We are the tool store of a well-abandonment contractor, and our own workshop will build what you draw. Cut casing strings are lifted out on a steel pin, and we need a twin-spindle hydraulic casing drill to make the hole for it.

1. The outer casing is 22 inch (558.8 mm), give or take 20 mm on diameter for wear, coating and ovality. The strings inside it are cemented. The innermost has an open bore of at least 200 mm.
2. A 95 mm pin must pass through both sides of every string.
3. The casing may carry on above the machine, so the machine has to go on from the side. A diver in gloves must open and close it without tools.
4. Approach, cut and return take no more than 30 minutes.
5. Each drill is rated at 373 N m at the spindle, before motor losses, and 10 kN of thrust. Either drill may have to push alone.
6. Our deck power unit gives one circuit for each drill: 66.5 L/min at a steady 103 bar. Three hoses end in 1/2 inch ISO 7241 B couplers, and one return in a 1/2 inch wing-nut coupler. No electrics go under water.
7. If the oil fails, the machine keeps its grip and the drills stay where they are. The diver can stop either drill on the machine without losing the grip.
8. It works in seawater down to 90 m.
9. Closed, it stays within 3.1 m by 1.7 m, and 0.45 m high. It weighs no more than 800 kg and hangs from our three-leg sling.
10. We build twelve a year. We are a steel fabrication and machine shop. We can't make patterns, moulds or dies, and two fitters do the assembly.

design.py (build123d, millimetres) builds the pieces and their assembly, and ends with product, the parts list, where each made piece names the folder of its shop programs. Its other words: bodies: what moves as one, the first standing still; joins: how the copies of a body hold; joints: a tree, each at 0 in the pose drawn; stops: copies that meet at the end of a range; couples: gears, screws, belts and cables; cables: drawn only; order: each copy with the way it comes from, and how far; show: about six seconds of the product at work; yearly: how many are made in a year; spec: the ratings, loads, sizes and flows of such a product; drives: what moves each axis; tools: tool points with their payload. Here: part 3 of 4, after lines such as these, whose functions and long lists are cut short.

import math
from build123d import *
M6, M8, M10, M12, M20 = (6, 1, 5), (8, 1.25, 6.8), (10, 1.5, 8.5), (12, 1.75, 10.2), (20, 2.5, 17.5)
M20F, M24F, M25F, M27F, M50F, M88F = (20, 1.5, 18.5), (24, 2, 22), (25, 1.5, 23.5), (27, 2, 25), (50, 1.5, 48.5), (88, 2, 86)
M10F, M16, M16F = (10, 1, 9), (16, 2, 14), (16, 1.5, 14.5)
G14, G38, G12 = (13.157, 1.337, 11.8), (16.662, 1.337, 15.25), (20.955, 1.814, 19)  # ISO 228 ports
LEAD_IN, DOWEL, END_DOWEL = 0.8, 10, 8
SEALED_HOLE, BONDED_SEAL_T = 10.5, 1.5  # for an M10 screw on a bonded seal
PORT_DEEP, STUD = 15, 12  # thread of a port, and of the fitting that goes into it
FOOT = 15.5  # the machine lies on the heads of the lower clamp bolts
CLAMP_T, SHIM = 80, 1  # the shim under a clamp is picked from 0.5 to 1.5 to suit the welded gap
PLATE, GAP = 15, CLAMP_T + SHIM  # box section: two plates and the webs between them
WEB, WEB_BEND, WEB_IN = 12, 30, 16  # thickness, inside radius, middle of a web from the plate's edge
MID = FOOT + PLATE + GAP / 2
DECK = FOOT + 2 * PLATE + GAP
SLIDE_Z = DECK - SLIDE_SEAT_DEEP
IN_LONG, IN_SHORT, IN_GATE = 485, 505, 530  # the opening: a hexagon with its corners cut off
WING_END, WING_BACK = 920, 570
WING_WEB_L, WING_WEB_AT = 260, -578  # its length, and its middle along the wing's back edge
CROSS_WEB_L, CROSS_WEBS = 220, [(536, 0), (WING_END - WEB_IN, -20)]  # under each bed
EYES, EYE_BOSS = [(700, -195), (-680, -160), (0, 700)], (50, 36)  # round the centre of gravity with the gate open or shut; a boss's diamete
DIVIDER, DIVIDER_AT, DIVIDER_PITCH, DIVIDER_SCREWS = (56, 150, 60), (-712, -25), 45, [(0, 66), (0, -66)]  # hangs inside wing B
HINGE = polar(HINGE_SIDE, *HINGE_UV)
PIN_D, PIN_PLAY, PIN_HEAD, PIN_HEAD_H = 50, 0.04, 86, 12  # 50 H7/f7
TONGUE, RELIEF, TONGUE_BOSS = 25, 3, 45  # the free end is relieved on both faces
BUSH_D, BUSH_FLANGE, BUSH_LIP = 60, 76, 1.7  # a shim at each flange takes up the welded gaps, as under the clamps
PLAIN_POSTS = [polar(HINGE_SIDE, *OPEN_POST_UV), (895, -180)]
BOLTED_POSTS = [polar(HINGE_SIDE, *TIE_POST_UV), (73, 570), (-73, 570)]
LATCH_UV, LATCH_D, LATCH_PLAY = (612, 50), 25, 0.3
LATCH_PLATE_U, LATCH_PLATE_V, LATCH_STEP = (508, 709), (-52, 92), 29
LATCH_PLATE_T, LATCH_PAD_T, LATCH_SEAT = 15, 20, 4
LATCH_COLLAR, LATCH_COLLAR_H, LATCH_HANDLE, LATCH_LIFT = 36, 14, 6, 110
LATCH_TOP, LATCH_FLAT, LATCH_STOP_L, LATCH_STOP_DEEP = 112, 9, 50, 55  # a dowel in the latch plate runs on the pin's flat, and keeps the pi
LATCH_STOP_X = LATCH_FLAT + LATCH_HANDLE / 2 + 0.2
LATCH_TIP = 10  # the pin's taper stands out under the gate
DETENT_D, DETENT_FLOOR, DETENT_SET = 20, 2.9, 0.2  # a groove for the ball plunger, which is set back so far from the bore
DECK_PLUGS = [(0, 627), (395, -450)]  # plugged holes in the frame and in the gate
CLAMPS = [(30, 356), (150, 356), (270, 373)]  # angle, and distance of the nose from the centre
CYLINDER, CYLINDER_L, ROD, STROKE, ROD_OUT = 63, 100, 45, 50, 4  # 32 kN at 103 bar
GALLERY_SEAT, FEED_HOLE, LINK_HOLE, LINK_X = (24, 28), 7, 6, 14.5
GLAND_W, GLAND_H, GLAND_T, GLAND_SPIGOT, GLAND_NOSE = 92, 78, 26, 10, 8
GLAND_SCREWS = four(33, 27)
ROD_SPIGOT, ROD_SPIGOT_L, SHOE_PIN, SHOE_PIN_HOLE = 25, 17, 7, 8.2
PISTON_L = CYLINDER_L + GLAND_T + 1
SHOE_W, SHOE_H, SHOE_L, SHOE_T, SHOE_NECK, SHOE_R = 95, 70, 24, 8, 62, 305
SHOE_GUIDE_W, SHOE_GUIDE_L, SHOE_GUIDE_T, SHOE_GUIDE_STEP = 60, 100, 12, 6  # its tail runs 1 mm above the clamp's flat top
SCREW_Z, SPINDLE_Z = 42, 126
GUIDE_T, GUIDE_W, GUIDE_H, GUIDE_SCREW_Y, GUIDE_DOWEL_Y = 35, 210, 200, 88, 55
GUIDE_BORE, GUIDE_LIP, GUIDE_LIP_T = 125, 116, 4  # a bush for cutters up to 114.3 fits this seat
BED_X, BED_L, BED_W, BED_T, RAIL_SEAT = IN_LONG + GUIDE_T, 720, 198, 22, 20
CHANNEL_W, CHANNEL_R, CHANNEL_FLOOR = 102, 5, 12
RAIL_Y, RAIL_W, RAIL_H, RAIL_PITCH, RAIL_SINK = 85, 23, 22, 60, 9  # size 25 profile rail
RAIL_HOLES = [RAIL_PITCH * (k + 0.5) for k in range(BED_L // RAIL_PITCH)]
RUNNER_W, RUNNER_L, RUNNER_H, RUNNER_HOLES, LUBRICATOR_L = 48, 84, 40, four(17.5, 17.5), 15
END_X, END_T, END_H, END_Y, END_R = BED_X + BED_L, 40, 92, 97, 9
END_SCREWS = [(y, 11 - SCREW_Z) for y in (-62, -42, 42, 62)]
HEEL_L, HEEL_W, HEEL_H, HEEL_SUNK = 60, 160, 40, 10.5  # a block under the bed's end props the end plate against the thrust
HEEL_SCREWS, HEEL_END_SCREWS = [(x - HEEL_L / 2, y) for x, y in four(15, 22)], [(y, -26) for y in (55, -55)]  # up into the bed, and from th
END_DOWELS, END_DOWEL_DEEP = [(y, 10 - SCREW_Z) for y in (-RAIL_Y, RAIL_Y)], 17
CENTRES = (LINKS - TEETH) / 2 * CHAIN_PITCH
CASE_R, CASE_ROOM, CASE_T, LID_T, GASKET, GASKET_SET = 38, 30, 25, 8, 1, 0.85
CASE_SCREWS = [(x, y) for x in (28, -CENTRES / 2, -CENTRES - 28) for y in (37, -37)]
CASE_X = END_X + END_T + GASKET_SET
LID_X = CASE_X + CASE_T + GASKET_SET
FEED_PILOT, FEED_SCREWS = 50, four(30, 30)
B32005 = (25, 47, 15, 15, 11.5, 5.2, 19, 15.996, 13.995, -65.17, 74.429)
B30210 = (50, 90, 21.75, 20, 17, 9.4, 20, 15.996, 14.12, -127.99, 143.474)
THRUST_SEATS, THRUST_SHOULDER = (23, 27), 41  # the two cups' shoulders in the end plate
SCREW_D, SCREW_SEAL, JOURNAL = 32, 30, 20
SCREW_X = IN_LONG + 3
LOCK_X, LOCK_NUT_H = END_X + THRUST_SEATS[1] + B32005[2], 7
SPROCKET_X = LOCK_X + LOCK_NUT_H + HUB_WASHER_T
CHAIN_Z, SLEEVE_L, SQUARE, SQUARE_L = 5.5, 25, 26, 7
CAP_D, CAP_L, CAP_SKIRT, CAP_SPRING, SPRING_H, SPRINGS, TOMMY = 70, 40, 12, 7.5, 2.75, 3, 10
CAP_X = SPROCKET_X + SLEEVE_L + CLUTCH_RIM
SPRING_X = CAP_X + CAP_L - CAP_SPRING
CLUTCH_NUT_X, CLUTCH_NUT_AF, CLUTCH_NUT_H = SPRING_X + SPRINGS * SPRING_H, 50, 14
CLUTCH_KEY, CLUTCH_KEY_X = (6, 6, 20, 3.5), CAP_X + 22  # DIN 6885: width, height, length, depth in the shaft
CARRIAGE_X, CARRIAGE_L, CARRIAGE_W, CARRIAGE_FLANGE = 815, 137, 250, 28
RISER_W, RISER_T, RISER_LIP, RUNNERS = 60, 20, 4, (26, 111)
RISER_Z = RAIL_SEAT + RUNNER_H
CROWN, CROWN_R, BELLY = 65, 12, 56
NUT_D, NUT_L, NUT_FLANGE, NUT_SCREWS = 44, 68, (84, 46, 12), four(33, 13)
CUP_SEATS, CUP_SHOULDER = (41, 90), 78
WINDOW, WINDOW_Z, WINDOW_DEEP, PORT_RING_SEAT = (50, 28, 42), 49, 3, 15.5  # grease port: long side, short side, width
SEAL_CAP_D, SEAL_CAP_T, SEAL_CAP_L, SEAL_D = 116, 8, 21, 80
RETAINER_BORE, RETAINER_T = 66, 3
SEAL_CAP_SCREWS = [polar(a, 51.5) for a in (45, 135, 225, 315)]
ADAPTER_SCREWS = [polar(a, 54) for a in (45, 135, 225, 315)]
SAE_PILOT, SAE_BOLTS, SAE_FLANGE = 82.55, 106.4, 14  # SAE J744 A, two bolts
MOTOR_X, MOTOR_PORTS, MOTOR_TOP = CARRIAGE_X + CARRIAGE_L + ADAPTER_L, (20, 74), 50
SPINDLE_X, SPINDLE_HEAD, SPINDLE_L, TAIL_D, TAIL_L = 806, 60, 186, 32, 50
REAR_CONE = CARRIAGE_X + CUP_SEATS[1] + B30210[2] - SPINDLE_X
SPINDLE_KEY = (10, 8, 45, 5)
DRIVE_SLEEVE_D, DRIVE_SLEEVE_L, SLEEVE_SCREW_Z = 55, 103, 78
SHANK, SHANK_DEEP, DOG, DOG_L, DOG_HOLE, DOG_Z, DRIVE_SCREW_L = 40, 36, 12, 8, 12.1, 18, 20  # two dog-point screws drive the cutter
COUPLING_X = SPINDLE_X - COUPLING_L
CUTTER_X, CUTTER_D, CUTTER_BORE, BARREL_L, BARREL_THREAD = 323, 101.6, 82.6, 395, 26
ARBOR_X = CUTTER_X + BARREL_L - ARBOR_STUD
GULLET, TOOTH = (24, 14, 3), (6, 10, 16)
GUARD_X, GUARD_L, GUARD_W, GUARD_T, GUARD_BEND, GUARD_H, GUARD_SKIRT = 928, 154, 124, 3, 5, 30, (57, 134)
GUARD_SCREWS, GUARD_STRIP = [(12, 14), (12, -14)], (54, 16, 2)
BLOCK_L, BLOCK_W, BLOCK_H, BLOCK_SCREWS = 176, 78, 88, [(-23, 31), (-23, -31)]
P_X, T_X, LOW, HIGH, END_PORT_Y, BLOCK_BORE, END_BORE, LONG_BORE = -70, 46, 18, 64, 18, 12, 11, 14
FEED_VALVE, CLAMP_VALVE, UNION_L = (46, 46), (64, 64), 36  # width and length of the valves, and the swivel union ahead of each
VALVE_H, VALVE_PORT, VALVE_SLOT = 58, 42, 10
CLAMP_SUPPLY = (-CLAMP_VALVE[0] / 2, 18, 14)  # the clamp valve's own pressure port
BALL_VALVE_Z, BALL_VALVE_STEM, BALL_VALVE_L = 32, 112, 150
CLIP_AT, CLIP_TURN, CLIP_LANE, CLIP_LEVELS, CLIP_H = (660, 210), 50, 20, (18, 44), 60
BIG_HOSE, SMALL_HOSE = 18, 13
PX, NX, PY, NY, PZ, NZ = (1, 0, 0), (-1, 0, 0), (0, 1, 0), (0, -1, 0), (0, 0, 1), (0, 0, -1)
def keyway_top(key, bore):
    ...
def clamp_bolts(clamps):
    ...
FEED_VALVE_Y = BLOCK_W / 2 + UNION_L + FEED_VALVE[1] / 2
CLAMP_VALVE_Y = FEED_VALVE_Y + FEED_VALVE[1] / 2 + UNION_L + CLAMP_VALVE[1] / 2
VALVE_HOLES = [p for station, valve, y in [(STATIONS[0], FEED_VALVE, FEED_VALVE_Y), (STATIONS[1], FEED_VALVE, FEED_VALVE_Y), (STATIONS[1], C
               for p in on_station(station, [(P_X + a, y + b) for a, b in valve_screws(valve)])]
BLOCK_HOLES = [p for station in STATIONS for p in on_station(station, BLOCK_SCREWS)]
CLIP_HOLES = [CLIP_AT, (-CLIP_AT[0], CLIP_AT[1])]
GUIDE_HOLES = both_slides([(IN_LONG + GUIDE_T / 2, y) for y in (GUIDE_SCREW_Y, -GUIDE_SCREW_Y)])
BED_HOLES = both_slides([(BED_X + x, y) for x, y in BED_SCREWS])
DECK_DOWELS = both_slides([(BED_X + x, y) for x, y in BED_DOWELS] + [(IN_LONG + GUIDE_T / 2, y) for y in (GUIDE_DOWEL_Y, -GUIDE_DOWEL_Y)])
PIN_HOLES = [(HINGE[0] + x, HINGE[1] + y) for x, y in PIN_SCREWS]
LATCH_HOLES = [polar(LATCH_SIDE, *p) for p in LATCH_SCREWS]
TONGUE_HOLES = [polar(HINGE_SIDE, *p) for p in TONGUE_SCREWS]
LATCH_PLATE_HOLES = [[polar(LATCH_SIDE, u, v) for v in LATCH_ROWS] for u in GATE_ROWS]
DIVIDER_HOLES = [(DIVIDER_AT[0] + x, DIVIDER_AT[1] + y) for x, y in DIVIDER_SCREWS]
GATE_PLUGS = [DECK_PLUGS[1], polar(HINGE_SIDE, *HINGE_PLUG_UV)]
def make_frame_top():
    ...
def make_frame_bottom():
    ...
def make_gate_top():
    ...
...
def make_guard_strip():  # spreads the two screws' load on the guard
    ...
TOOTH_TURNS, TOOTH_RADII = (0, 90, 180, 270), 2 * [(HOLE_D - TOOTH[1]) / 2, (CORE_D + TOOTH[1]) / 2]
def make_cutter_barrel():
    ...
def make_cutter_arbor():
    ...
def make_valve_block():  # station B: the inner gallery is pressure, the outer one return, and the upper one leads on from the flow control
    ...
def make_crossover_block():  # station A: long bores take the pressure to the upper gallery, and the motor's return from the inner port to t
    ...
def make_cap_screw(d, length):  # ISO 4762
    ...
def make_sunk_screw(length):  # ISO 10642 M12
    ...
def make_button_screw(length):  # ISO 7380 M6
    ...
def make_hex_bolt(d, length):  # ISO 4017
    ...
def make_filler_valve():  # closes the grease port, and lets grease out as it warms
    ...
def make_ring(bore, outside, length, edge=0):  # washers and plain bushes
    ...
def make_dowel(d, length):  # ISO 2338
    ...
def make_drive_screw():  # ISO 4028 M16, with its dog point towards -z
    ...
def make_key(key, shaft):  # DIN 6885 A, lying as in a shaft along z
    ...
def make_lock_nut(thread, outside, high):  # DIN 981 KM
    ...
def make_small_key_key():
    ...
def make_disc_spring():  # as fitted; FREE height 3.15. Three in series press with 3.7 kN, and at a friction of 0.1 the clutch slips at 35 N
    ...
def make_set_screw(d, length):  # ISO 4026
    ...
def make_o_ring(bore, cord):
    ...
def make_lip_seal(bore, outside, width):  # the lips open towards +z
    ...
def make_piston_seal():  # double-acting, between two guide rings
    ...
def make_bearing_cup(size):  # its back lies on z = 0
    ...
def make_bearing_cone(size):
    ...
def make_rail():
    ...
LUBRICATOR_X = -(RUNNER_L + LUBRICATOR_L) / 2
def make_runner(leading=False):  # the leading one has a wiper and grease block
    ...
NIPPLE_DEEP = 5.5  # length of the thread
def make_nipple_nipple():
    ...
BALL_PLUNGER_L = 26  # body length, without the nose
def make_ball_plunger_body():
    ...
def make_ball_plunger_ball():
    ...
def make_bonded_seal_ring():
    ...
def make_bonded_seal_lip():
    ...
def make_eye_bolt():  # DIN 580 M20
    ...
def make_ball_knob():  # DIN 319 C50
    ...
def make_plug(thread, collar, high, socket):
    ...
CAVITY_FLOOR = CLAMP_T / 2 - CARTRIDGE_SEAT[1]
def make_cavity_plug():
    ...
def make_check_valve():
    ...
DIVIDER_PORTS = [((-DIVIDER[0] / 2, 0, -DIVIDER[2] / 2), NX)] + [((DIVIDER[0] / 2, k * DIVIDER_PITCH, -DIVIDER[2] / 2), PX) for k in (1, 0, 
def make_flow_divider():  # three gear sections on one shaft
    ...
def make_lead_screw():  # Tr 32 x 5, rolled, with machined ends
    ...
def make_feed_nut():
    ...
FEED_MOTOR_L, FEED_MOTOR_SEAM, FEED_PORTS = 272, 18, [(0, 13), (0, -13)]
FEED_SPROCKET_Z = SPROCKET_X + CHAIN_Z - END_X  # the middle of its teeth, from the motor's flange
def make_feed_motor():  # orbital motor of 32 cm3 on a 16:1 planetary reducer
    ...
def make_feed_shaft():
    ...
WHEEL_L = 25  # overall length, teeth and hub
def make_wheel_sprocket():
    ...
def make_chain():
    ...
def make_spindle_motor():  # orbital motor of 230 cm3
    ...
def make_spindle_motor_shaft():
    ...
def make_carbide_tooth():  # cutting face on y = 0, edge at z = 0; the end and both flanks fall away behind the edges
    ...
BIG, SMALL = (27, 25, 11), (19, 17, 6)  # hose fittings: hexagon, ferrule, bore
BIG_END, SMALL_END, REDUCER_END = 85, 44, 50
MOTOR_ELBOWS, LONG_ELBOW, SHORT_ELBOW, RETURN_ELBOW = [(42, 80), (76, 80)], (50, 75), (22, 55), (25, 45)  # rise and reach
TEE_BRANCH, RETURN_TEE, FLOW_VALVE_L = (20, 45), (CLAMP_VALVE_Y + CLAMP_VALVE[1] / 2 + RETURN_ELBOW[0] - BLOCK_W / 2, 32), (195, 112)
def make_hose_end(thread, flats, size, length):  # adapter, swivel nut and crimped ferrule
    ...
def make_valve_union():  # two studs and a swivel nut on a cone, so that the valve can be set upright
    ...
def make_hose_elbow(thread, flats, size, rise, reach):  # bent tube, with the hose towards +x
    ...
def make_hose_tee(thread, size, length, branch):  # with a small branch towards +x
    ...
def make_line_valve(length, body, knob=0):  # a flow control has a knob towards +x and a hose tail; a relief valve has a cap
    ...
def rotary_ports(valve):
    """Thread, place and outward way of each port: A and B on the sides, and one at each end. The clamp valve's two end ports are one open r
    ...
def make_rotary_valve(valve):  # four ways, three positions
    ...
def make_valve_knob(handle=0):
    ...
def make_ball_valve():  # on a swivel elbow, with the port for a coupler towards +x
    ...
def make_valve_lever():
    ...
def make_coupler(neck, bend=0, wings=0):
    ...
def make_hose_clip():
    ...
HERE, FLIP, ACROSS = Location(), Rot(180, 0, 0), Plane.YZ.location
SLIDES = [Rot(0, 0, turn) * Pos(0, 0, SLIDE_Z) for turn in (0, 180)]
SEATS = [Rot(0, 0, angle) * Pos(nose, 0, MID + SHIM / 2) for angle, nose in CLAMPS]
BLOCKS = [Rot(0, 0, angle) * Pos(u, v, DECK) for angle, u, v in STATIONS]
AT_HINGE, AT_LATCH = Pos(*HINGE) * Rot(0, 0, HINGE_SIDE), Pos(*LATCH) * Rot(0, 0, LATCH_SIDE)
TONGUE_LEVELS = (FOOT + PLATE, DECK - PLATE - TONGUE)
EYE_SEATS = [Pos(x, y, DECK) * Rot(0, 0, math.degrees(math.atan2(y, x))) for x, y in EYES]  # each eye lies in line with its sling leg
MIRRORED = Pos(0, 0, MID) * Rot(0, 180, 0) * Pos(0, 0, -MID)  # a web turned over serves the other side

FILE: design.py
CLIPS = [Pos(x, y, DECK) * Rot(0, 0, 90 + math.copysign(90 - CLIP_TURN, -x)) for x, y in CLIP_HOLES]


def along(x, z=0, y=0):
    """For a piece whose own z runs outward along a slide or clamp."""
    return Pos(x, y, z) * ACROSS


def port(at, way, side):
    return Plane(at, x_dir=side, z_dir=way).location


def above(points, z):
    return [Pos(x, y, z) for x, y in points]


def below(points, z):
    return [Pos(x, y, z) * FLIP for x, y in points]


def placed(piece, places, frames=(HERE,)):
    return [frame * place * piece for frame in frames for place in places]


def side_port(block, x, z, way, side=PX):
    return BLOCKS[block] * port((x, way * BLOCK_W / 2, z), (0, way, 0), side)


def end_port(block, way):
    return BLOCKS[block] * port((BLOCK_L / 2, way * END_PORT_Y, LOW), PX, PY)


def clamp_port(clamp, way, k, side=PX):
    return SEATS[clamp] * port(CLAMP_PORTS[way][k], (0, way, 0), side)


def valve_ports(place, valve):
    return [place * port((way * valve[0] / 2, 0, VALVE_PORT), (way, 0, 0), PY) for way in (-1, 1)]


def motor_port(slide, y):
    """The elbows on both spindle motors point to the back of the frame."""
    hand = 1 - 2 * slide
    return SLIDES[slide] * Pos(MOTOR_X + MOTOR_PORTS[1], hand * y, SPINDLE_Z + MOTOR_TOP) * Rot(0, 0, hand * 130)


def feed_port(slide, k, side):
    return SLIDES[slide] * port((END_X - FEED_MOTOR_L, -CENTRES, SCREW_Z + FEED_PORTS[k][1]), NX, side)


FEED_VALVES = [block * Pos(P_X, FEED_VALVE_Y) for block in BLOCKS]
CLAMP_VALVE_AT = BLOCKS[1] * Pos(P_X, CLAMP_VALVE_Y)
BALL_VALVES = [block * Pos(P_X, 0, BLOCK_H) * Rot(0, 0, turn) for block, turn in zip(BLOCKS, (9, -2))]
LEVERS = [valve * Pos(BALL_VALVE_STEM, 0, BALL_VALVE_Z + 23) * Rot(0, 0, turn) for valve, turn in zip(BALL_VALVES, (0, -90))]
KNOBS = [place * Pos(0, 0, VALVE_H) for place in FEED_VALVES + [CLAMP_VALVE_AT]]
VALVE_ENDS = [valve * port((BALL_VALVE_L, 0, BALL_VALVE_Z), PX, PY) for valve in BALL_VALVES]
BIG_ENDS = [side_port(0, P_X, LOW, -1), side_port(1, P_X, LOW, -1), side_port(1, T_X, HIGH, 1)]
REDUCER_ENDS = [FEED_VALVES[0] * port((0, FEED_VALVE[1] / 2, LOW), PY, PX), side_port(0, T_X, LOW, 1)]
FLOW_VALVES = [side_port(0, T_X, HIGH, -1, PZ), side_port(1, T_X, HIGH, -1)]
RELIEF_VALVES, RETURN_TEE_AT = [side_port(block, T_X, LOW, -1) for block in (0, 1)], side_port(1, T_X, LOW, 1, NX)
UNIONS = [side_port(block, P_X, LOW, 1) for block in (0, 1)] + [FEED_VALVES[1] * port((0, FEED_VALVE[1] / 2, LOW), PY, PX)]
BLOCK_PLUGS, LONG_BORE_PLUG = [end_port(0, 1), side_port(0, T_X, HIGH, 1), end_port(1, -1)], BLOCKS[0] * port((BLOCK_L / 2, 0, HIGH), PX, PY)
RETURN_ELBOW_AT = CLAMP_VALVE_AT * port((0, CLAMP_VALVE[1] / 2, LOW), PY, PX)
LONG_ELBOWS = [p for valve in FEED_VALVES for p in valve_ports(valve, FEED_VALVE)] + [feed_port(0, k, (0, -1, -1)) for k in (0, 1)]
SHORT_ELBOWS = valve_ports(CLAMP_VALVE_AT, CLAMP_VALVE) + [CLAMP_VALVE_AT * port(CLAMP_SUPPLY, NX, NY), BLOCKS[1] * port((-BLOCK_L / 2, 0, LOW), NX, PY)]
LOW_ELBOWS, HIGH_ELBOWS = ([motor_port(slide, y) for slide in (0, 1)] for y in (MOTOR_PORTS[0], -MOTOR_PORTS[0]))
CLAMP_ENDS = [clamp_port(*at) for at in [(0, 1, 0), (0, 1, 1), (1, -1, 2), (1, -1, 1), (2, -1, 0), (2, -1, 1)]]  # oil to clamp and to release, pair by pair
WING_ENDS, CLAMP_TEE_AT = [clamp_port(1, 1, k) for k in (2, 0)], clamp_port(1, 1, 1)
PORT_PLUGS = [clamp_port(*at) for at in [(0, -1, 0), (0, -1, 1), (2, 1, 0), (2, 1, 1), (1, -1, 0)]]
DIVIDER_PLACE = Pos(*DIVIDER_AT, DECK - PLATE)
DIVIDER_ENDS = [DIVIDER_PLACE * port(at, way, PY) for at, way in DIVIDER_PORTS]
FEED_ENDS = [feed_port(1, k, PY) for k in (0, 1)]
GALLERY_PLUGS = [port((GALLERY_SEAT[1], y, z), NX, PY) for y, z in GALLERIES]
ROD_AT = along(CYLINDER_L - ROD_OUT) * FLIP * Rot(0, 0, 180)
SHOE_AT = ROD_AT * Pos(0, 0, PISTON_L)

GLAND_AT = along(-GLAND_T)
HOUSING_AT, NUT_AT = along(CARRIAGE_X, SPINDLE_Z), along(CARRIAGE_X, SCREW_Z)
WINDOW_AT = HOUSING_AT * port((0, CROWN - WINDOW_DEEP, WINDOW_Z), PY, PX)
SEAL_CAP_AT, ADAPTER_AT = along(CARRIAGE_X - SEAL_CAP_T, SPINDLE_Z), along(MOTOR_X - ADAPTER_END, SPINDLE_Z)
SPINDLE_BEARINGS = [along(CARRIAGE_X + CUP_SEATS[0], SPINDLE_Z) * FLIP, along(CARRIAGE_X + CUP_SEATS[1], SPINDLE_Z)]
THRUST_BEARINGS = [along(END_X + THRUST_SEATS[0], SCREW_Z) * FLIP, along(END_X + THRUST_SEATS[1], SCREW_Z)]
END_AT, FEED_MOTOR_AT = along(END_X, SCREW_Z), along(END_X, SCREW_Z, -CENTRES)
FEED_SPROCKET_AT = FEED_MOTOR_AT * Pos(0, 0, FEED_SPROCKET_Z) * Rot(0, 0, 90) * FLIP
SPROCKET_SCREWS = [port((keyway_top(CLUTCH_KEY, JOURNAL) - 0.3 + 6, 0, WHEEL_L / 2), PX, PY), port((0, JOURNAL / 2 + 6, WHEEL_L / 2), PY, PX)]
SLEEVE_AT = along(SPINDLE_X + SPINDLE_L - TAIL_L, SPINDLE_Z)
RAILS = (RAIL_Y, -RAIL_Y)
DISC_SPRINGS = [along(SPRING_X + (k + 1) * SPRING_H, SCREW_Z) * FLIP if k % 2 else along(SPRING_X + k * SPRING_H, SCREW_Z) for k in range(SPRINGS)]
DRIVE_SCREWS = [port((COUPLING_X + DOG_Z, way * (SHANK / 2 + 0.2 - DOG_L + DRIVE_SCREW_L), SPINDLE_Z), (0, way, 0), PX) for way in (1, -1)]
BONDED_SEALS = [END_AT * p for p in above(END_SCREWS, END_T - END_SUNK)] + [WINDOW_AT * Pos(0, 0, WINDOW_DEEP)]
PLUNGER_AT = AT_LATCH * port((0, LATCH_D / 2 + DETENT_SET, DECK + LATCH_PAD_T / 2), NY, PX)
LATCH_STOP_AT = AT_LATCH * port((LATCH_STOP_X, LATCH_PLATE_V[1] - LATCH_UV[1] - LATCH_STOP_DEEP, DECK + LATCH_PAD_T / 2), PY, PX)


def on_ring(groove_size):
    return Pos(0, 0, groove_size[1] + groove_size[2] / 2)


if __name__ == "__main__":
    m12x35, m20_bolt, m20_washer = make_sunk_screw(35), make_hex_bolt(20, 45), make_ring(21, 37, 3)
    dowel, plug, nipple, m6x12 = make_dowel(DOWEL, 25), make_plug(G14, 18, 3, 6), make_nipple_nipple(), make_button_screw(12)
    bolts = clamp_bolts(CLAMPS)
    assembly = Compound(children=[
        # ring and gate
        Pos(0, 0, FOOT) * make_frame_bottom(),  # Frame bottom-1
        Pos(0, 0, DECK - PLATE) * make_frame_top(),  # Frame top-1
        *placed(make_eye_boss(), EYE_SEATS),  # Eye boss
        *placed(make_eye_bolt(), [Pos(0, 0, EYE_BOSS[1])], EYE_SEATS),  # Lifting eye
        Pos(0, 0, FOOT + PLATE) * make_back_inner_web(),  # Back inner web-1
        Pos(0, 0, FOOT + PLATE) * make_back_outer_web(),  # Back outer web-1
        Pos(0, 0, FOOT + PLATE) * make_latch_web(),  # Latch web-1
        *placed(make_wing_web(), [Rot(0, 0, 60) * along(WING_BACK - WEB_IN + WEB / 2, MID, WING_WEB_AT) * Rot(0, 180, 0)], [HERE, MIRRORED]),  # Wing web
        *placed(make_cross_web(), [along(x - WEB / 2, MID, y) for x, y in CROSS_WEBS], [HERE, MIRRORED]),  # Cross web
        Pos(0, 0, FOOT) * make_gate_bottom(),  # Gate bottom-1
        Pos(0, 0, DECK - PLATE) * make_gate_top(),  # Gate top-1
        *placed(make_gate_inner_web(), [Pos(0, 0, FOOT + PLATE)], [HERE, MIRRORED]),  # Gate inner web
        *placed(make_gate_outer_web(), [Pos(0, 0, FOOT + PLATE)], [HERE, MIRRORED]),  # Gate outer web
        *placed(make_post(), above(PLAIN_POSTS + BOLTED_POSTS, FOOT + PLATE)),  # Post
        *placed(m12x35, below(PLAIN_POSTS + BOLTED_POSTS, FOOT) + above(PLAIN_POSTS, DECK)),  # Post screw
        *placed(make_ring(13, 37, 3), above(BOLTED_POSTS, DECK) + above(LATCH_PLATE_HOLES[1][2:], DECK + LATCH_PLATE_T)),  # Large washer
        *placed(make_hex_bolt(12, 35), above(BOLTED_POSTS, DECK + 3)),  # Post bolt
        *placed(make_plug(M24F, 40, 3, 12), above(DECK_PLUGS[:1] + GATE_PLUGS, DECK)),  # Blanking plug
        *placed(make_hinge_tongue(), [Pos(0, 0, z) for z in TONGUE_LEVELS], [AT_HINGE]),  # Hinge tongue
        *placed(make_hinge_bush(), [Pos(0, 0, FOOT + PLATE + RELIEF - BUSH_LIP), Pos(0, 0, DECK - PLATE - RELIEF + BUSH_LIP) * FLIP], [AT_HINGE]),  # Hinge bush
        *placed(make_ring(PIN_D, 62, SHIM), above([HINGE], FOOT + PLATE) + above([HINGE], DECK - PLATE - SHIM)),  # Hinge shim
        *placed(m12x35, below(TONGUE_HOLES, FOOT) + above(TONGUE_HOLES, DECK)),  # Hinge tongue screw
        Pos(*HINGE, FOOT) * make_hinge_pin(),  # Hinge pin-1
        *placed(make_cap_screw(8, 20), above(PIN_HOLES, DECK + PIN_HEAD_H - 5)),  # Pin screw
        Pos(*HINGE, DECK + PIN_HEAD_H) * nipple,  # Hinge nipple-1
        *placed(make_latch_tongue(), [Pos(0, 0, z) for z in TONGUE_LEVELS], [AT_LATCH]),  # Latch tongue
        *placed(m12x35, below(LATCH_HOLES, FOOT) + above(LATCH_HOLES, DECK)),  # Latch tongue screw
        AT_LATCH * Pos(0, 0, DECK) * make_latch_plate(),  # Latch plate-1
        *placed(make_cap_screw(8, 16), above(LATCH_PLATE_HOLES[0], DECK + LATCH_SEAT)),  # Inner plate screw
        *placed(make_cap_screw(12, 16), above(LATCH_PLATE_HOLES[1][:2], DECK + LATCH_SEAT)),  # Outer plate screw
        Pos(*LATCH_PLATE_HOLES[1][2], DECK + LATCH_PLATE_T + 3) * make_hex_bolt(12, 30),  # Plate bolt-1
        AT_LATCH * Pos(0, 0, FOOT - LATCH_TIP) * make_latch_pin(),  # Latch pin-1
        AT_LATCH * along(-35, FOOT - LATCH_TIP + KNOB_Z - LATCH_COLLAR_H / 2) * make_dowel(LATCH_HANDLE, 70),  # Latch handle-1
        AT_LATCH * Pos(0, 0, FOOT - LATCH_TIP + KNOB_Z) * make_ball_knob(),  # Latch knob-1
        PLUNGER_AT * make_ball_plunger_body(),  # Plunger body-1
        PLUNGER_AT * make_ball_plunger_ball(),  # Plunger ball-1
        LATCH_STOP_AT * make_dowel(LATCH_HANDLE, LATCH_STOP_L),  # Latch stop-1
        # clamps
        *placed(make_clamp_body(), SEATS),  # Clamp body
        *placed(make_clamp_shim(), [Pos(0, 0, -CLAMP_T / 2 - SHIM)], SEATS),  # Clamp shim
        *placed(m20_washer, above(bolts, DECK) + below(bolts, FOOT)),  # Clamp washer
        *placed(m20_bolt, above(bolts, DECK + 3) + below(bolts, FOOT - 3)),  # Clamp bolt
        *placed(make_piston(), [ROD_AT], SEATS),  # Piston
        *placed(make_piston_seal(), [ROD_AT * Pos(0, 0, PISTON_GROOVE[1])], SEATS),  # Piston seal
        *placed(make_gland(), [GLAND_AT], SEATS),  # Gland
        *placed(make_lip_seal(ROD, ROD_SEAL[0], 7), [GLAND_AT * Pos(0, 0, ROD_SEAL[1])], SEATS),  # Rod seal
        *placed(make_lip_seal(ROD, *WIPER), [GLAND_AT * Pos(0, 0, WIPER[1]) * FLIP], SEATS),  # Wiper
        *placed(make_o_ring(GLAND_RING[0] - 0.5, 2.5), [GLAND_AT * on_ring(GLAND_RING)], SEATS),  # Gland ring
        *placed(make_cap_screw(10, 30), [GLAND_AT * p for p in below(GLAND_SCREWS, 10)], SEATS),  # Gland screw
        *placed(make_shoe(), [SHOE_AT], SEATS[:2]),  # Shoe
        SEATS[2] * SHOE_AT * make_gate_shoe(),  # Gate shoe-1
        *placed(make_shoe_guide(), [SHOE_AT * port((0, SHOE_H / 2, SHOE_PIN), PY, PX)], SEATS),  # Shoe guide
        *placed(make_cap_screw(8, 80), [SHOE_AT * port((0, SHOE_H / 2 + SHOE_GUIDE_T, SHOE_PIN), PY, PX)], SEATS),  # Shoe screw
        *placed(make_check_valve(), above(CAVITIES[:1], CAVITY_FLOOR), SEATS),  # Check valve
        *placed(make_cavity_plug(), above(CAVITIES[1:], CAVITY_FLOOR), SEATS),  # Bleed plug
        *placed(make_plug(G38, 22, 3, 8), GALLERY_PLUGS, SEATS),  # Gallery plug
        *placed(plug, [port(CAP_END_PORT, PY, PX)], SEATS),  # Feed hole plug
        *placed(plug, PORT_PLUGS),  # Port plug
        *placed(make_hose_end(G14, SMALL[0], SMALL, SMALL_END), CLAMP_ENDS + FEED_ENDS + WING_ENDS + DIVIDER_ENDS),  # Small hose end
        CLAMP_TEE_AT * make_hose_tee(G14, SMALL, SMALL_END, TEE_BRANCH),  # Clamp tee-1
        DIVIDER_PLACE * make_flow_divider(),  # Flow divider-1
        *placed(make_cap_screw(8, 70), below(DIVIDER_HOLES, DECK - PLATE - DIVIDER[2])),  # Divider screw
        # slides
        *placed(make_bed(), [Pos(BED_X, 0, 0)], SLIDES),  # Bed
        *placed(dowel, above(DECK_DOWELS, SLIDE_Z - 13)),  # Deck dowel
        *placed(make_sunk_screw(25), above(BED_HOLES, SLIDE_Z + CHANNEL_FLOOR)),  # Bed screw
        *placed(make_rail(), above([(BED_X, y) for y in RAILS], RAIL_SEAT), SLIDES),  # Rail
        *placed(make_cap_screw(6, 25), above([(BED_X + x, y) for y in RAILS for x in RAIL_HOLES], RAIL_SEAT + RAIL_H - RAIL_SINK), SLIDES),  # Rail screw
        *placed(make_guide_plate(), [along(IN_LONG)], SLIDES),  # Guide plate
        *placed(make_guide_bush(), [along(IN_LONG + GUIDE_LIP_T, SPINDLE_Z)], SLIDES),  # Guide bush
        *placed(make_set_screw(6, 12), [along(IN_LONG + GUIDE_LIP_T, SPINDLE_Z) * port((0, GUIDE_BORE / 2 - DIMPLE[1] + 12, BUSH_SCREW_Z), PY, PX)], SLIDES),  # Bush screw
        *placed(make_tail_bush(), [along(BED_X - TAIL_SEAT[1], SCREW_Z)], SLIDES),  # Tail bush
        *placed(make_cap_screw(12, 200), above(GUIDE_HOLES, SLIDE_Z + GUIDE_H - 13)),  # Guide screw
        *placed(make_end_plate(), [END_AT], SLIDES),  # End plate
        *placed(make_dowel(END_DOWEL, 30), [END_AT * p for p in above(END_DOWELS, -15)], SLIDES),  # End dowel
        *placed(make_bonded_seal_ring(), BONDED_SEALS, SLIDES),  # Bonded seal ring
        *placed(make_bonded_seal_lip(), BONDED_SEALS, SLIDES),  # Bonded seal lip
        *placed(make_cap_screw(10, 50), [END_AT * p for p in above(END_SCREWS, END_T - END_SUNK + BONDED_SEAL_T)], SLIDES),  # End screw
        *placed(make_heel_block(), [Pos(END_X, 0, 0)], SLIDES),  # Heel block
        *placed(make_cap_screw(10, 40), below([(END_X + x, y) for x, y in HEEL_SCREWS], HEEL_SUNK - HEEL_H), SLIDES),  # Heel screw
        *placed(make_cap_screw(10, 50), [END_AT * p for p in above(LOWER_END_SCREWS, END_T - END_SUNK + BONDED_SEAL_T)], SLIDES),  # Lower end screw
        *placed(make_lead_screw(), [along(SCREW_X, SCREW_Z)], SLIDES),  # Lead screw
        *placed(make_bearing_cup(B32005), THRUST_BEARINGS, SLIDES),  # Thrust cup
        *placed(make_bearing_cone(B32005), THRUST_BEARINGS, SLIDES),  # Thrust cone
        *placed(make_lip_seal(*END_SEAL), [END_AT * Pos(0, 0, END_SEAL[2]) * FLIP], SLIDES),  # Screw seal
        *placed(make_lock_nut(M25F, 38, LOCK_NUT_H), [along(LOCK_X, SCREW_Z)], SLIDES),  # Thrust nut
        *placed(make_hub_washer(), [along(LOCK_X + LOCK_NUT_H, SCREW_Z)], SLIDES),  # Hub washer
        *placed(make_feed_motor(), [FEED_MOTOR_AT], SLIDES),  # Feed motor
        *placed(make_o_ring(FEED_PILOT, 2), [FEED_MOTOR_AT * Pos(0, 0, RING_RECESS / 2)], SLIDES),  # Feed motor ring
        *placed(make_feed_shaft(), [FEED_MOTOR_AT * Rot(0, 0, 90)], SLIDES),  # Feed shaft
        *placed(make_cap_screw(6, 20), [FEED_MOTOR_AT * p for p in below(FEED_SCREWS, -10)], SLIDES),  # Feed motor screw
        *placed(make_wheel_sprocket(), [FEED_SPROCKET_AT], SLIDES),  # Feed sprocket
        *placed(make_set_screw(6, 6), [FEED_SPROCKET_AT * p for p in SPROCKET_SCREWS], SLIDES),  # Sprocket screw
        *placed(make_clutch_sprocket(), [along(SPROCKET_X, SCREW_Z)], SLIDES),  # Clutch sprocket
        *placed(make_o_ring(JOURNAL - 0.5, 2), [along(SPROCKET_X, SCREW_Z) * on_ring(SPROCKET_RING)], SLIDES),  # Sprocket ring
        *placed(make_chain(), [along(SPROCKET_X + CHAIN_Z, SCREW_Z)], SLIDES),  # Chain
        *placed(make_case_gasket(), [along(x - (GASKET + GASKET_SET) / 2, SCREW_Z) for x in (CASE_X, LID_X)], SLIDES),  # Case gasket
        *placed(make_chain_case(), [along(CASE_X, SCREW_Z)], SLIDES),  # Chain case
        *placed(make_case_lid(), [along(LID_X, SCREW_Z)], SLIDES),  # Case lid
        *placed(make_lip_seal(*LID_SEAL), [along(LID_X + LID_T - LID_SEAL[2], SCREW_Z)], SLIDES),  # Lid seal
        *placed(make_button_screw(45), [along(LID_X, SCREW_Z) * p for p in above(CASE_SCREWS, LID_T)], SLIDES),  # Case screw
        *placed(make_clutch_plate(), [along(SPROCKET_X + SLEEVE_L, SCREW_Z)], SLIDES),  # Clutch plate
        *placed(make_small_key_key(), [along(CLUTCH_KEY_X, SCREW_Z) * port((JOURNAL / 2 - CLUTCH_KEY[3], 0, 0), PX, PZ)], SLIDES),  # Clutch key
        *placed(make_clutch_cap(), [along(CAP_X, SCREW_Z)], SLIDES),  # Clutch cap
        *placed(make_disc_spring(), DISC_SPRINGS, SLIDES),  # Disc spring
        *placed(make_clutch_nut(), [along(CLUTCH_NUT_X, SCREW_Z)], SLIDES),  # Clutch nut
        *placed(make_set_screw(6, 12), [along(CLUTCH_NUT_X, SCREW_Z) * port((0, -M16F[0] / 2 - 12, CLUTCH_SCREW_Z), NY, PX)], SLIDES),  # Clutch screw
        # carriages and spindles
        *placed(make_runner(leading=True), above([(CARRIAGE_X + RUNNERS[0], y) for y in RAILS], RAIL_SEAT), SLIDES),  # Leading runner
        *placed(make_runner(), above([(CARRIAGE_X + RUNNERS[1], y) for y in RAILS], RAIL_SEAT), SLIDES),  # Trailing runner
        *placed(nipple, above([(CARRIAGE_X + RUNNERS[0] + LUBRICATOR_X, y) for y in RAILS], RISER_Z - 1), SLIDES),  # Runner nipple
        *placed(make_riser(), above([(CARRIAGE_X, y) for y in RAILS], RISER_Z), SLIDES),  # Riser
        *placed(make_cap_screw(6, 20), above([(CARRIAGE_X + a, y + b) for y in RAILS for a, b in RISER_SCREWS], RISER_Z + RISER_T - 6.5), SLIDES),  # Runner screw
        *placed(make_dowel(DOWEL, 40), above([(CARRIAGE_X + CARRIAGE_L / 2, y) for y in RAILS], RISER_Z + 2), SLIDES),  # Housing dowel
        *placed(make_spindle_housing(), [HOUSING_AT], SLIDES),  # Spindle housing
        *placed(make_cap_screw(12, 30), above([(CARRIAGE_X + x, y) for x in RUNNERS for y in RAILS], RISER_Z + RISER_T + CARRIAGE_FLANGE - 13), SLIDES),  # Housing screw
        *placed(make_feed_nut(), [NUT_AT], SLIDES),  # Feed nut
        *placed(make_cap_screw(8, 25), [NUT_AT * p for p in below(NUT_SCREWS, -NUT_FLANGE[2])], SLIDES),  # Feed nut screw
        *placed(make_nut_bracket(), [NUT_AT], SLIDES),  # Nut bracket
        *placed(dowel, [NUT_AT * port((x, BRACKET_TOP - 12.5, z), PY, PX) for x, z in BRACKET_DOWELS], SLIDES),  # Bracket dowel
        *placed(make_cap_screw(10, 55), [NUT_AT * port((x, BRACKET_FOOT + BRACKET_SUNK, z), NY, PX) for x, z in BRACKET_HOLES], SLIDES),  # Bracket screw
        *placed(make_grease_cover(), [WINDOW_AT], SLIDES),  # Grease cover
        *placed(make_o_ring(M10[0], 2), [WINDOW_AT * Pos(0, 0, -RING_RECESS / 2)], SLIDES),  # Port ring
        *placed(make_filler_valve(), [WINDOW_AT * Pos(0, 0, WINDOW_DEEP + BONDED_SEAL_T)], SLIDES),  # Filler screw
        *placed(make_bearing_cup(B30210), SPINDLE_BEARINGS, SLIDES),  # Spindle cup
        *placed(make_bearing_cone(B30210), SPINDLE_BEARINGS, SLIDES),  # Spindle cone
        *placed(make_spindle(), [along(SPINDLE_X, SPINDLE_Z)], SLIDES),  # Spindle
        *placed(make_lock_nut(M50F, 70, 11), [along(SPINDLE_X + REAR_CONE, SPINDLE_Z)], SLIDES),  # Spindle nut
        *placed(make_seal_cap(), [SEAL_CAP_AT], SLIDES),  # Seal cap
        *placed(make_lip_seal(*SPINDLE_SEAL), [SEAL_CAP_AT * Pos(0, 0, SEAL_SHOULDER - SPINDLE_SEAL[2]) * way for way in (HERE, FLIP)], SLIDES),  # Spindle seal
        *placed(make_o_ring(B30210[1] - 3.6, 2), [SEAL_CAP_AT * on_ring(SEAL_CAP_RING), ADAPTER_AT * on_ring(ADAPTER_RING)], SLIDES),  # Housing ring
        *placed(make_seal_retainer(), [SEAL_CAP_AT * Pos(0, 0, -RETAINER_T)], SLIDES),  # Seal retainer
        *placed(make_button_screw(20), [SEAL_CAP_AT * p for p in below(SEAL_CAP_SCREWS, -RETAINER_T)], SLIDES),  # Seal cap screw
        *placed(make_key(SPINDLE_KEY, TAIL_D), [along(SPINDLE_X + SPINDLE_KEY_Z, SPINDLE_Z)], SLIDES),  # Spindle key
        *placed(make_drive_sleeve(), [SLEEVE_AT], SLIDES),  # Drive sleeve
        *placed(make_set_screw(8, 10), [SLEEVE_AT * port((0, TAIL_D / 2 + 10, SLEEVE_SCREW_Z), PY, PX)], SLIDES),  # Sleeve screw
        *placed(make_motor_adapter(), [ADAPTER_AT], SLIDES),  # Motor adapter
        *placed(make_cap_screw(10, 100), [ADAPTER_AT * p for p in above(ADAPTER_SCREWS, ADAPTER_END - 20)], SLIDES),  # Adapter screw
        *placed(make_spindle_motor(), [along(MOTOR_X, SPINDLE_Z)], SLIDES),  # Spindle motor
        *placed(make_spindle_motor_shaft(), [along(MOTOR_X, SPINDLE_Z)], SLIDES),  # Motor shaft
        *placed(make_o_ring(82, 2), [ADAPTER_AT * on_ring(MOTOR_RING)], SLIDES),  # Motor ring
        *placed(make_cap_screw(12, 35), [along(MOTOR_X, SPINDLE_Z) * p for p in above(SAE_HOLES, SAE_FLANGE)], SLIDES),  # Motor screw
        *placed(make_motor_guard(), [Pos(GUARD_X, 0, SPINDLE_Z + CROWN)], SLIDES),  # Motor guard
        *placed(make_guard_strip(), [Pos(GUARD_X, 0, SPINDLE_Z + CROWN + GUARD_T)], SLIDES),  # Guard strip
        *placed(m6x12, above([(GUARD_X + x, y) for x, y in GUARD_SCREWS], SPINDLE_Z + CROWN + GUARD_T + GUARD_STRIP[2]), SLIDES),  # Guard screw
        *placed(make_coupling(), [along(COUPLING_X, SPINDLE_Z)], SLIDES),  # Coupling
        *placed(make_drive_screw(), DRIVE_SCREWS, SLIDES),  # Drive screw
        *placed(make_cutter_arbor(), [along(ARBOR_X, SPINDLE_Z)], SLIDES),  # Cutter arbor
        *placed(make_cutter_barrel(), [along(CUTTER_X, SPINDLE_Z)], SLIDES),  # Cutter barrel
        *placed(make_carbide_tooth(), [along(CUTTER_X, SPINDLE_Z) * Rot(0, 0, turn) * Pos(r, 0, GULLET[1] - TOOTH[2]) for turn, r in zip(TOOTH_TURNS, TOOTH_RADII)], SLIDES),  # Carbide tooth
        # valve stations and fittings
        BLOCKS[0] * make_crossover_block(),  # Crossover block-1
        BLOCKS[1] * make_valve_block(),  # Valve block-1
        *placed(make_cap_screw(8, 100), above(BLOCK_HOLES, DECK + BLOCK_H)),  # Block screw
        *placed(make_ball_valve(), BALL_VALVES),  # Ball valve
        *placed(make_valve_lever(), LEVERS),  # Valve lever

        *placed(make_coupler(48, bend=40), [VALVE_ENDS[0], end_port(1, 1)]),  # Angled coupler
        VALVE_ENDS[1] * make_coupler(10),  # Straight coupler-1
        end_port(0, -1) * make_coupler(12, wings=42),  # Wing coupler-1
        *placed(make_plug(G12, 26, 4, 10), BLOCK_PLUGS),  # Block plug
        LONG_BORE_PLUG * make_plug(G38, 22, 3, 8),  # Long bore plug-1
        *placed(make_valve_union(), UNIONS),  # Valve union
        *placed(make_rotary_valve(FEED_VALVE), FEED_VALVES),  # Feed valve
        *placed(make_valve_knob(), KNOBS[:2]),  # Feed knob
        CLAMP_VALVE_AT * make_rotary_valve(CLAMP_VALVE),  # Clamp valve-1
        KNOBS[2] * make_valve_knob(48),  # Clamp handle-1
        *placed(make_cap_screw(6, 70), above(VALVE_HOLES, DECK + VALVE_H)),  # Valve screw
        FLOW_VALVES[0] * make_line_valve(FLOW_VALVE_L[0], 85, 45),  # Flow control-1
        FLOW_VALVES[1] * make_line_valve(FLOW_VALVE_L[1], 35, 50),  # Short flow control-1
        *placed(make_line_valve(170, 90), RELIEF_VALVES),  # Relief valve
        *placed(make_hose_end(G12, BIG[0], BIG, BIG_END), BIG_ENDS),  # Big hose end
        *placed(make_hose_end(G12, BIG[0], SMALL, REDUCER_END), REDUCER_ENDS),  # Reducing hose end
        RETURN_TEE_AT * make_hose_tee(G12, BIG, RETURN_TEE[0] + 60, RETURN_TEE),  # Return tee-1
        RETURN_ELBOW_AT * make_hose_elbow(G12, BIG[0], SMALL, *RETURN_ELBOW),  # Return elbow-1
        *placed(make_hose_elbow(G14, SMALL[0], SMALL, *LONG_ELBOW), LONG_ELBOWS),  # Long elbow
        *placed(make_hose_elbow(G14, SMALL[0], SMALL, *SHORT_ELBOW), SHORT_ELBOWS),  # Short elbow
        *placed(make_hose_elbow(G12, BIG[0], BIG, *MOTOR_ELBOWS[0]), LOW_ELBOWS),  # Low motor elbow
        *placed(make_hose_elbow(G12, BIG[0], BIG, *MOTOR_ELBOWS[1]), HIGH_ELBOWS),  # High motor elbow
        *placed(make_hose_clip(), CLIPS),  # Hose clip
        *placed(make_cap_screw(8, 70), above(CLIP_HOLES, DECK + CLIP_H)),  # Clip screw
    ])


# ---------------------------------------------------------------- hoses
def spot(place, at=(0, 0, 0)):
    return list((place * Pos(at)).position)


def heading(place, way):
    return list((place * Pos(way)).position - place.position)


def tail(place, size, body="frame"):
    """Where a hose leaves a straight fitting of that length, or an elbow of that rise and reach."""
    at, way = ((size[1], 0, size[0]), PX) if isinstance(size, tuple) else ((0, 0, size), PZ)
    return body, spot(place, at), heading(place, way)


def via(*points, body="frame", frame=Pos(0, 0, DECK)):
    return [(body, spot(frame, p), None) for p in points]


def clip(k, lane, level):
    """Through a clip, on the way out to its slide."""
    return [("frame", spot(CLIPS[k], (lane * CLIP_LANE, 0, CLIP_LEVELS[level])), heading(CLIPS[k], (0, 2 * k - 1, 0)))]


def hose(d, start, way, end):
    stops = [start, *way, (*end[:2], [-c for c in end[2]])]
    points = [Vector(at) for _, at, _ in stops]
    through = []
    for k, (body, at, direction) in enumerate(stops):
        if direction is None:
            back, ahead = points[k] - points[k - 1], points[k + 1] - points[k]
            direction = (back / back.length ** 2 + ahead / ahead.length ** 2).normalized()
        through.append([body, [round(c, 1) for c in at], [round(c, 3) for c in direction]])
    return {"d": d, "finish": "black rubber", "through": through}


BOX = MID - DECK  # height of the hoses that run inside the ring
HOSES = [
    # spindle A, pressure and return
    hose(BIG_HOSE, tail(FLOW_VALVES[0], FLOW_VALVE_L[0]), via((592, 425, 48), (618, 310, 27)) + clip(0, 1, 0)
         + via((745, 205, 22), (820, 255, 50), (865, 335, 75), (935, 365, 95), (1000, 300, 125), (1020, 200, 175)) + via((1045, 115, 212), body="carriage A"),
         tail(LOW_ELBOWS[0], MOTOR_ELBOWS[0], "carriage A")),
    hose(BIG_HOSE, tail(BIG_ENDS[0], BIG_END), via((505, 372, 32), (595, 305, 48)) + clip(0, 1, 1)
         + via((745, 203, 50), (820, 245, 85), (895, 298, 125), (965, 255, 175), (995, 160, 228)) + via((1030, 85, 250), body="carriage A"),
         tail(HIGH_ELBOWS[0], MOTOR_ELBOWS[1], "carriage A")),
    # spindle B, pressure and return, and the loop to its flow control
    hose(BIG_HOSE, tail(BIG_ENDS[2], BIG_END), via((-478, 522, 64), (-560, 425, 60), (-612, 305, 50)) + clip(1, 1, 1)
         + via((-745, 203, 48), (-820, 250, 65), (-895, 315, 95), (-980, 325, 135), (-1030, 245, 185), (-1025, 145, 235)) + via((-1040, 78, 251), body="carriage B"),
         tail(HIGH_ELBOWS[1], MOTOR_ELBOWS[1], "carriage B")),
    hose(BIG_HOSE, tail(RETURN_TEE_AT, RETURN_TEE[0] + 60), via((-598, 385, 28), (-622, 305, 25)) + clip(1, 1, 0)
         + via((-760, 200, 20), (-855, 240, 45), (-945, 290, 90), (-1025, 260, 140), (-1050, 180, 190)) + via((-1055, 112, 214), body="carriage B"),
         tail(LOW_ELBOWS[1], MOTOR_ELBOWS[0], "carriage B")),
    hose(BIG_HOSE, tail(BIG_ENDS[1], BIG_END), via((-50, -195, 26), (18, -252, 52), (68, -218, 68), frame=BLOCKS[1]), tail(FLOW_VALVES[1], FLOW_VALVE_L[1])),
    # feed A, in and out; they pass under the bed
    hose(SMALL_HOSE, tail(LONG_ELBOWS[0], LONG_ELBOW), via((55, 570, 42), (50, 680, 45), (150, 770, 30), (290, 745, -2), (387, 667, -12), (460, 588, 28), (492, 520, 42), (522, 390, 66), (575, 262, 52)) + clip(0, -1, 1)
         + via((735, 165, 40), (830, 168, 28), (920, 166, 10), (964, 100, -30), (955, -60, -80), (938, -170, -106), (926, -248, -98), (919, -269, -50)), tail(LONG_ELBOWS[4], LONG_ELBOW)),
    hose(SMALL_HOSE, tail(LONG_ELBOWS[1], LONG_ELBOW), via((128, 690, 52), (160, 753, 46), (290, 727, 2), (374, 652, -12), (438, 588, 33), (468, 536, 43), (503, 385, 58), (562, 262, 32)) + clip(0, -1, 0)
         + via((735, 150, 16), (830, 150, 16), (895, 152, 4), (938, 130, -22), (946, 70, -50), (936, -60, -62), (934, -150, -84), (928, -218, -91), (920, -251, -55)), tail(LONG_ELBOWS[5], LONG_ELBOW)),
    hose(SMALL_HOSE, tail(REDUCER_ENDS[0], REDUCER_END), via((-56, 205, 18), (2, 228, 18), (46, 170, 18), frame=BLOCKS[0]), tail(REDUCER_ENDS[1], REDUCER_END)),
    # feed B, in and out
    hose(SMALL_HOSE, tail(LONG_ELBOWS[2], LONG_ELBOW), via((-420, 330, 46), (-520, 295, 52), (-600, 240, 46)) + clip(1, -1, 1)
         + via((-735, 158, 48), (-840, 172, 54)), tail(FEED_ENDS[0], SMALL_END)),
    hose(SMALL_HOSE, tail(LONG_ELBOWS[3], LONG_ELBOW), via((-500, 458, 44), (-555, 385, 40), (-585, 275, 26)) + clip(1, -1, 0)
         + via((-735, 155, 20), (-840, 172, 28)), tail(FEED_ENDS[1], SMALL_END)),
    # clamps: the valve's supply and return, and from the valve into the wing, to the flow divider and to the release line's tee
    hose(SMALL_HOSE, tail(SHORT_ELBOWS[3], SHORT_ELBOW), [], tail(SHORT_ELBOWS[2], SHORT_ELBOW)),
    hose(SMALL_HOSE, tail(RETURN_ELBOW_AT, RETURN_ELBOW), [], tail(RETURN_TEE_AT, RETURN_TEE)),
    hose(SMALL_HOSE, tail(SHORT_ELBOWS[1], SHORT_ELBOW), via((-590, 385, 84), (-735, 385, 5), (-825, 345, -30), (-850, 255, BOX), (-826, 165, BOX), (-845, 70, BOX + 5), (-842, 5, BOX + 10)), tail(DIVIDER_ENDS[0], SMALL_END)),
    hose(SMALL_HOSE, tail(SHORT_ELBOWS[0], SHORT_ELBOW), via((-530, 325, 72), (-640, 318, 72), (-745, 328, 10), (-808, 275, -42), (-792, 185, BOX), (-735, 140, BOX - 8), (-668, 195, BOX - 18)), tail(CLAMP_TEE_AT, TEE_BRANCH)),
    # from the divider to clamp 2, and through it to clamp 1, beside the release line
    hose(SMALL_HOSE, tail(DIVIDER_ENDS[1], SMALL_END), via((-604, 62, BOX + 6), (-606, 120, BOX + 4)), tail(WING_ENDS[0], SMALL_END)),
    hose(SMALL_HOSE, tail(DIVIDER_ENDS[2], SMALL_END), via((-582, 30, BOX + 14), (-578, 105, BOX + 18)), tail(WING_ENDS[1], SMALL_END)),
    *[hose(SMALL_HOSE, tail(CLAMP_ENDS[2 + k], SMALL_END), via((-290, 520 + y, z), (-130, 612, z), (0, 630, z), (130, 612, z), (290, 520, z)), tail(CLAMP_ENDS[k], SMALL_END))
      for k, (y, z) in enumerate([(18, BOX + 12), (0, BOX - 20)])],
    # round the hinge pin to the gate
    *[hose(SMALL_HOSE, start, via(*way, (-680, -148, BOX + z), (-764, -150, BOX + z), (-802, -204, BOX + z))
           + via((-745, -246, BOX + z), (-600, -310, BOX + z), (-460, -430, BOX + z), (-270, -545, BOX + 2 * z), body="gate"), tail(end, SMALL_END, "gate"))
      for start, way, z, end in [(tail(DIVIDER_ENDS[3], SMALL_END), [(-606, -90, BOX + 10), (-610, -132, BOX + 8)], 7, CLAMP_ENDS[4]),
                                 (tail(CLAMP_TEE_AT, SMALL_END), [(-585, 70, BOX - 20), (-585, -60, BOX - 16), (-615, -125, BOX - 9)], -7, CLAMP_ENDS[5])]],
]


# ---------------------------------------------------------------- pieces
YELLOW, DARK, BLACK, BRIGHT, ZINC = "#f9cf0c paint", "#37393b paint", "blackened steel", "stainless steel", "zinc steel"
S355, CRMO, SS316, BRONZE, ALU = "structural steel S355", "alloy steel 42CrMo4", "stainless steel 316", "phosphor bronze", "aluminium 6061-T6"
SS420 = "stainless steel 420"


def thread(size, z0, z1, male=True, at=(0, 0)):
    return {"male": male, "d": size[0], "pitch": size[1], "from": [*at, z0], "to": [*at, z1]}


def port_thread(size, at, way):
    return {"male": False, "d": size[0], "pitch": size[1], "from": list(at), "to": list(Vector(at) + Vector(way) * PORT_DEEP)}


def unit(name, grams, finish=ZINC, material="steel", threads=()):
    return {"bought": name, "grams": grams, "finish": finish, "material": material, **({"threads": list(threads)} if threads else {})}


def fitting(name, size, grams, finish=ZINC, material="steel", more=()):
    return unit(name, grams, finish, material, [thread(size, 0, -STUD), *more])


def seal(name, grams):
    return unit(name, grams, "black rubber", "rubber NBR")


def rotary_threads(valve):
    return [port_thread(size, at, -Vector(way)) for size, at, way in rotary_ports(valve)]


MADE = {
    (S355, YELLOW): ["Frame top", "Frame bottom", "Gate top", "Gate bottom", "Back inner web", "Back outer web", "Latch web", "Wing web", "Cross web", "Gate inner web",
                     "Gate outer web", "Hinge tongue", "Latch tongue", "Latch plate", "Bed", "Heel block", "Riser", "Spindle housing", "Nut bracket", "Seal cap", "Seal retainer", "Motor adapter", "Motor guard", "Eye boss"],
    (S355, DARK): ["Clamp body", "Guide plate", "Grease cover", "Shoe guide"], ("ductile iron", DARK): ["Gland"],
    (SS420, BRIGHT): ["Hinge pin", "Latch pin", "Spindle", "Coupling", "Clutch sprocket"], (SS316, BRIGHT): ["Post", "Clamp shim", "Case lid", "Guard strip", "Valve block", "Crossover block"],
    (CRMO, "chrome"): ["Piston"], (CRMO, BLACK): ["Shoe", "Gate shoe", "Drive sleeve"], (CRMO, "#4a4244 phosphated steel"): ["Cutter barrel", "Cutter arbor", "Clutch cap", "Clutch nut"],
    (BRONZE, "bronze"): ["Hinge bush", "Guide bush", "Tail bush", "Clutch plate", "Hub washer"], (S355, "#262424 paint"): ["End plate"], (ALU, "#6f625a anodised aluminium"): ["Chain case"],
    ("rubber NBR", "black rubber"): ["Case gasket"],
}
STANDARD = {
    "ISO10642 M12x35": ["Post screw", "Hinge tongue screw", "Latch tongue screw"], "ISO10642 M12x25": ["Bed screw"],
    "ISO4017 M12x35": ["Post bolt"], "ISO4017 M12x30": ["Plate bolt"], "ISO4017 M20x45": ["Clamp bolt"], "ISO7089 M20": ["Clamp washer"],
    "ISO4762 M6x20": ["Feed motor screw", "Runner screw"], "ISO4762 M6x25": ["Rail screw"], "ISO4762 M6x70": ["Valve screw"],
    "ISO4762 M8x16": ["Inner plate screw"], "ISO4762 M8x20": ["Pin screw"], "ISO4762 M8x25": ["Feed nut screw"], "ISO4762 M8x80": ["Shoe screw"], "ISO4762 M8x70": ["Divider screw", "Clip screw"],
    "ISO4762 M8x100": ["Block screw"], "ISO4762 M10x40": ["Heel screw"],
    "ISO4762 M10x30": ["Gland screw"], "ISO4762 M10x50": ["End screw", "Lower end screw"], "ISO4762 M10x55": ["Bracket screw"], "ISO4762 M10x100": ["Adapter screw"],
    "ISO4762 M12x16": ["Outer plate screw"], "ISO4762 M12x30": ["Housing screw"], "ISO4762 M12x35": ["Motor screw"], "ISO4762 M12x200": ["Guide screw"],
    "ISO7380 M6x12": ["Guard screw"], "ISO7380 M6x20": ["Seal cap screw"], "ISO7380 M6x45": ["Case screw"],
    "ISO4026 M6x6": ["Sprocket screw"], "ISO4026 M6x12": ["Bush screw", "Clutch screw"], "ISO4026 M8x10": ["Sleeve screw"],
    "ISO2338 6x70": ["Latch handle"], "ISO2338 6x50": ["Latch stop"], "ISO2338 8x30": ["End dowel"], "ISO2338 10x25": ["Deck dowel", "Bracket dowel"], "ISO2338 10x40": ["Housing dowel"],
    "ORING 61.5x2.5": ["Gland ring"], "ORING 86.4x2": ["Housing ring"], "ORING 82x2": ["Motor ring"], "ORING 50x2": ["Feed motor ring"], "ORING 19.5x2": ["Sprocket ring"], "ORING 10x2": ["Port ring"],
}
RAIL_UNIT = "profile rail 25, 720 long, with two carriages and a lubricator, corrosion-proof, 26.5 kN each"
SCREW_UNIT = "trapezoidal lead screw Tr32x5, stainless, machined ends, with bronze flange nut"
FEED_UNIT = "hydraulic orbital motor 32 cm3 with planetary gearbox 16:1, 103 bar, 9.5 L/min, shaft 20 keyed"
SPINDLE_UNIT = "hydraulic orbital motor 230 cm3, SAE A flange, 103 bar, 57 L/min, 250 rpm, shaft 32 keyed, high-pressure shaft seal"
BALL_UNIT, FEED_VALVE_UNIT = "hydraulic ball valve G1/2, 315 bar, on a swivel elbow, with lever", "rotary valve 4/3, closed centre, with flow regulator 0 to 9.5 L/min and 20 bar reducer, G1/2 and G1/4, 210 bar, detented"
CLAMP_VALVE_UNIT = "rotary valve 4/3, float centre, with through return way and 5.6 L/min regulator, G1/2 and G1/4, 210 bar, detented"
PLUNGER_UNIT, BONDED_UNIT = "ball plunger M12 x 26, socket, stainless, 30 to 55 N", "bonded seal M10, 10.7 x 16 x 1.5, nitrile, 400 bar"
NIPPLE = unit("grease nipple M10x1, DIN 71412 A, straight", 6.1, threads=[thread(M10F, 0, -NIPPLE_DEEP)])
PLUG, GALLERY_PLUG = fitting("screw plug G1/4 with captive seal, 400 bar", G14, 16), fitting("screw plug G3/8 with captive seal, 400 bar", G38, 26)
RUNNER_THREADS = [thread(M6, RUNNER_H, RUNNER_H - 8, False, at) for at in RUNNER_HOLES]
BOUGHT = {
    "Large washer": unit("large washer ISO7093 M12, 37 x 3, zinc steel", 22), "Blanking plug": fitting("screw plug M24x2, flat head 40", M24F, 65, YELLOW),
    "Hinge nipple": NIPPLE, "Runner nipple": NIPPLE, "Gallery plug": GALLERY_PLUG,
    "Feed hole plug": PLUG, "Port plug": PLUG, "Bleed plug": fitting("screw plug M20x1.5 with captive seal, 400 bar", M20F, 52, BLACK),
    "Plunger body": unit(PLUNGER_UNIT, 17.5, BRIGHT, "stainless steel", [thread(M12, -BALL_PLUNGER_L, 0)]), "Plunger ball": unit(PLUNGER_UNIT, 2.1, BRIGHT, "hardened stainless steel"),
    "Bonded seal ring": unit(BONDED_UNIT, 0.9), "Bonded seal lip": seal(BONDED_UNIT, 0.07),
    "Drive screw": unit("set screw with dog point ISO 4028 M16 x 20, 45H, zinc flake", 23, threads=[thread(M16, 0, DOG_L - DRIVE_SCREW_L)]),
    "Hinge shim": unit("shim ring DIN 988 50 x 62, 0.5 to 1.5 to suit, stainless", 8, BRIGHT, "stainless steel"),
    "Filler screw": unit("filler plug M10 with non-return relief valve, 0.5 bar, stainless", 22, BRIGHT, "stainless steel", [thread(M10, 0, -20)]),
    "Flow divider": unit("gear flow divider, three sections of 1.3 cm3 with end-of-stroke valves, G1/4, 210 bar", 2600, threads=[port_thread(G14, at, -Vector(way)) for at, way in DIVIDER_PORTS]),
    "Valve union": fitting("straight swivel union G1/2, male both ends, captive seals, 275 bar", G12, 150, more=[thread(G12, UNION_L, UNION_L + STUD)]),
    "Long bore plug": GALLERY_PLUG,
    "Latch knob": unit("ball knob DIN 319 C50, M12, red", 86, "#a8352c plastic", "phenolic plastic", [thread(M12, 0, 22, False)]),
    "Piston seal": seal("double-acting piston seal 63 x 53 x 16 with guide rings, 400 bar", 17), "Rod seal": seal("hydraulic rod seal 45 x 55 x 7, u-cup, 400 bar", 5),
    "Wiper": seal("rod wiper seal 45 x 53 x 5", 4), "Screw seal": seal("rotary shaft seal 30 x 52 x 7, nbr, 11 bar", 18),
    "Lid seal": seal("rotary shaft seal 30 x 42 x 7, nbr, 11 bar", 10), "Spindle seal": seal("rotary shaft seal 60 x 80 x 8, nbr, 11 bar", 39),
    "Lifting eye": unit("eye bolt DIN580 M20, 1200 kg, steel C15E", 419, "#7a6650 steel", "forged steel C15E", [thread(M20, 0, -30)]),
    "Check valve": fitting("pilot-operated check valve, cartridge M20x1.5 for a stepped three-port cavity, pilot ratio 3:1, 210 bar, sealed", M20F, 75, BLACK),
    "Rail": unit(RAIL_UNIT, 2310, "ground steel", "stainless bearing steel"),
    "Trailing runner": unit(RAIL_UNIT, 510, "ground steel", "stainless bearing steel", RUNNER_THREADS),
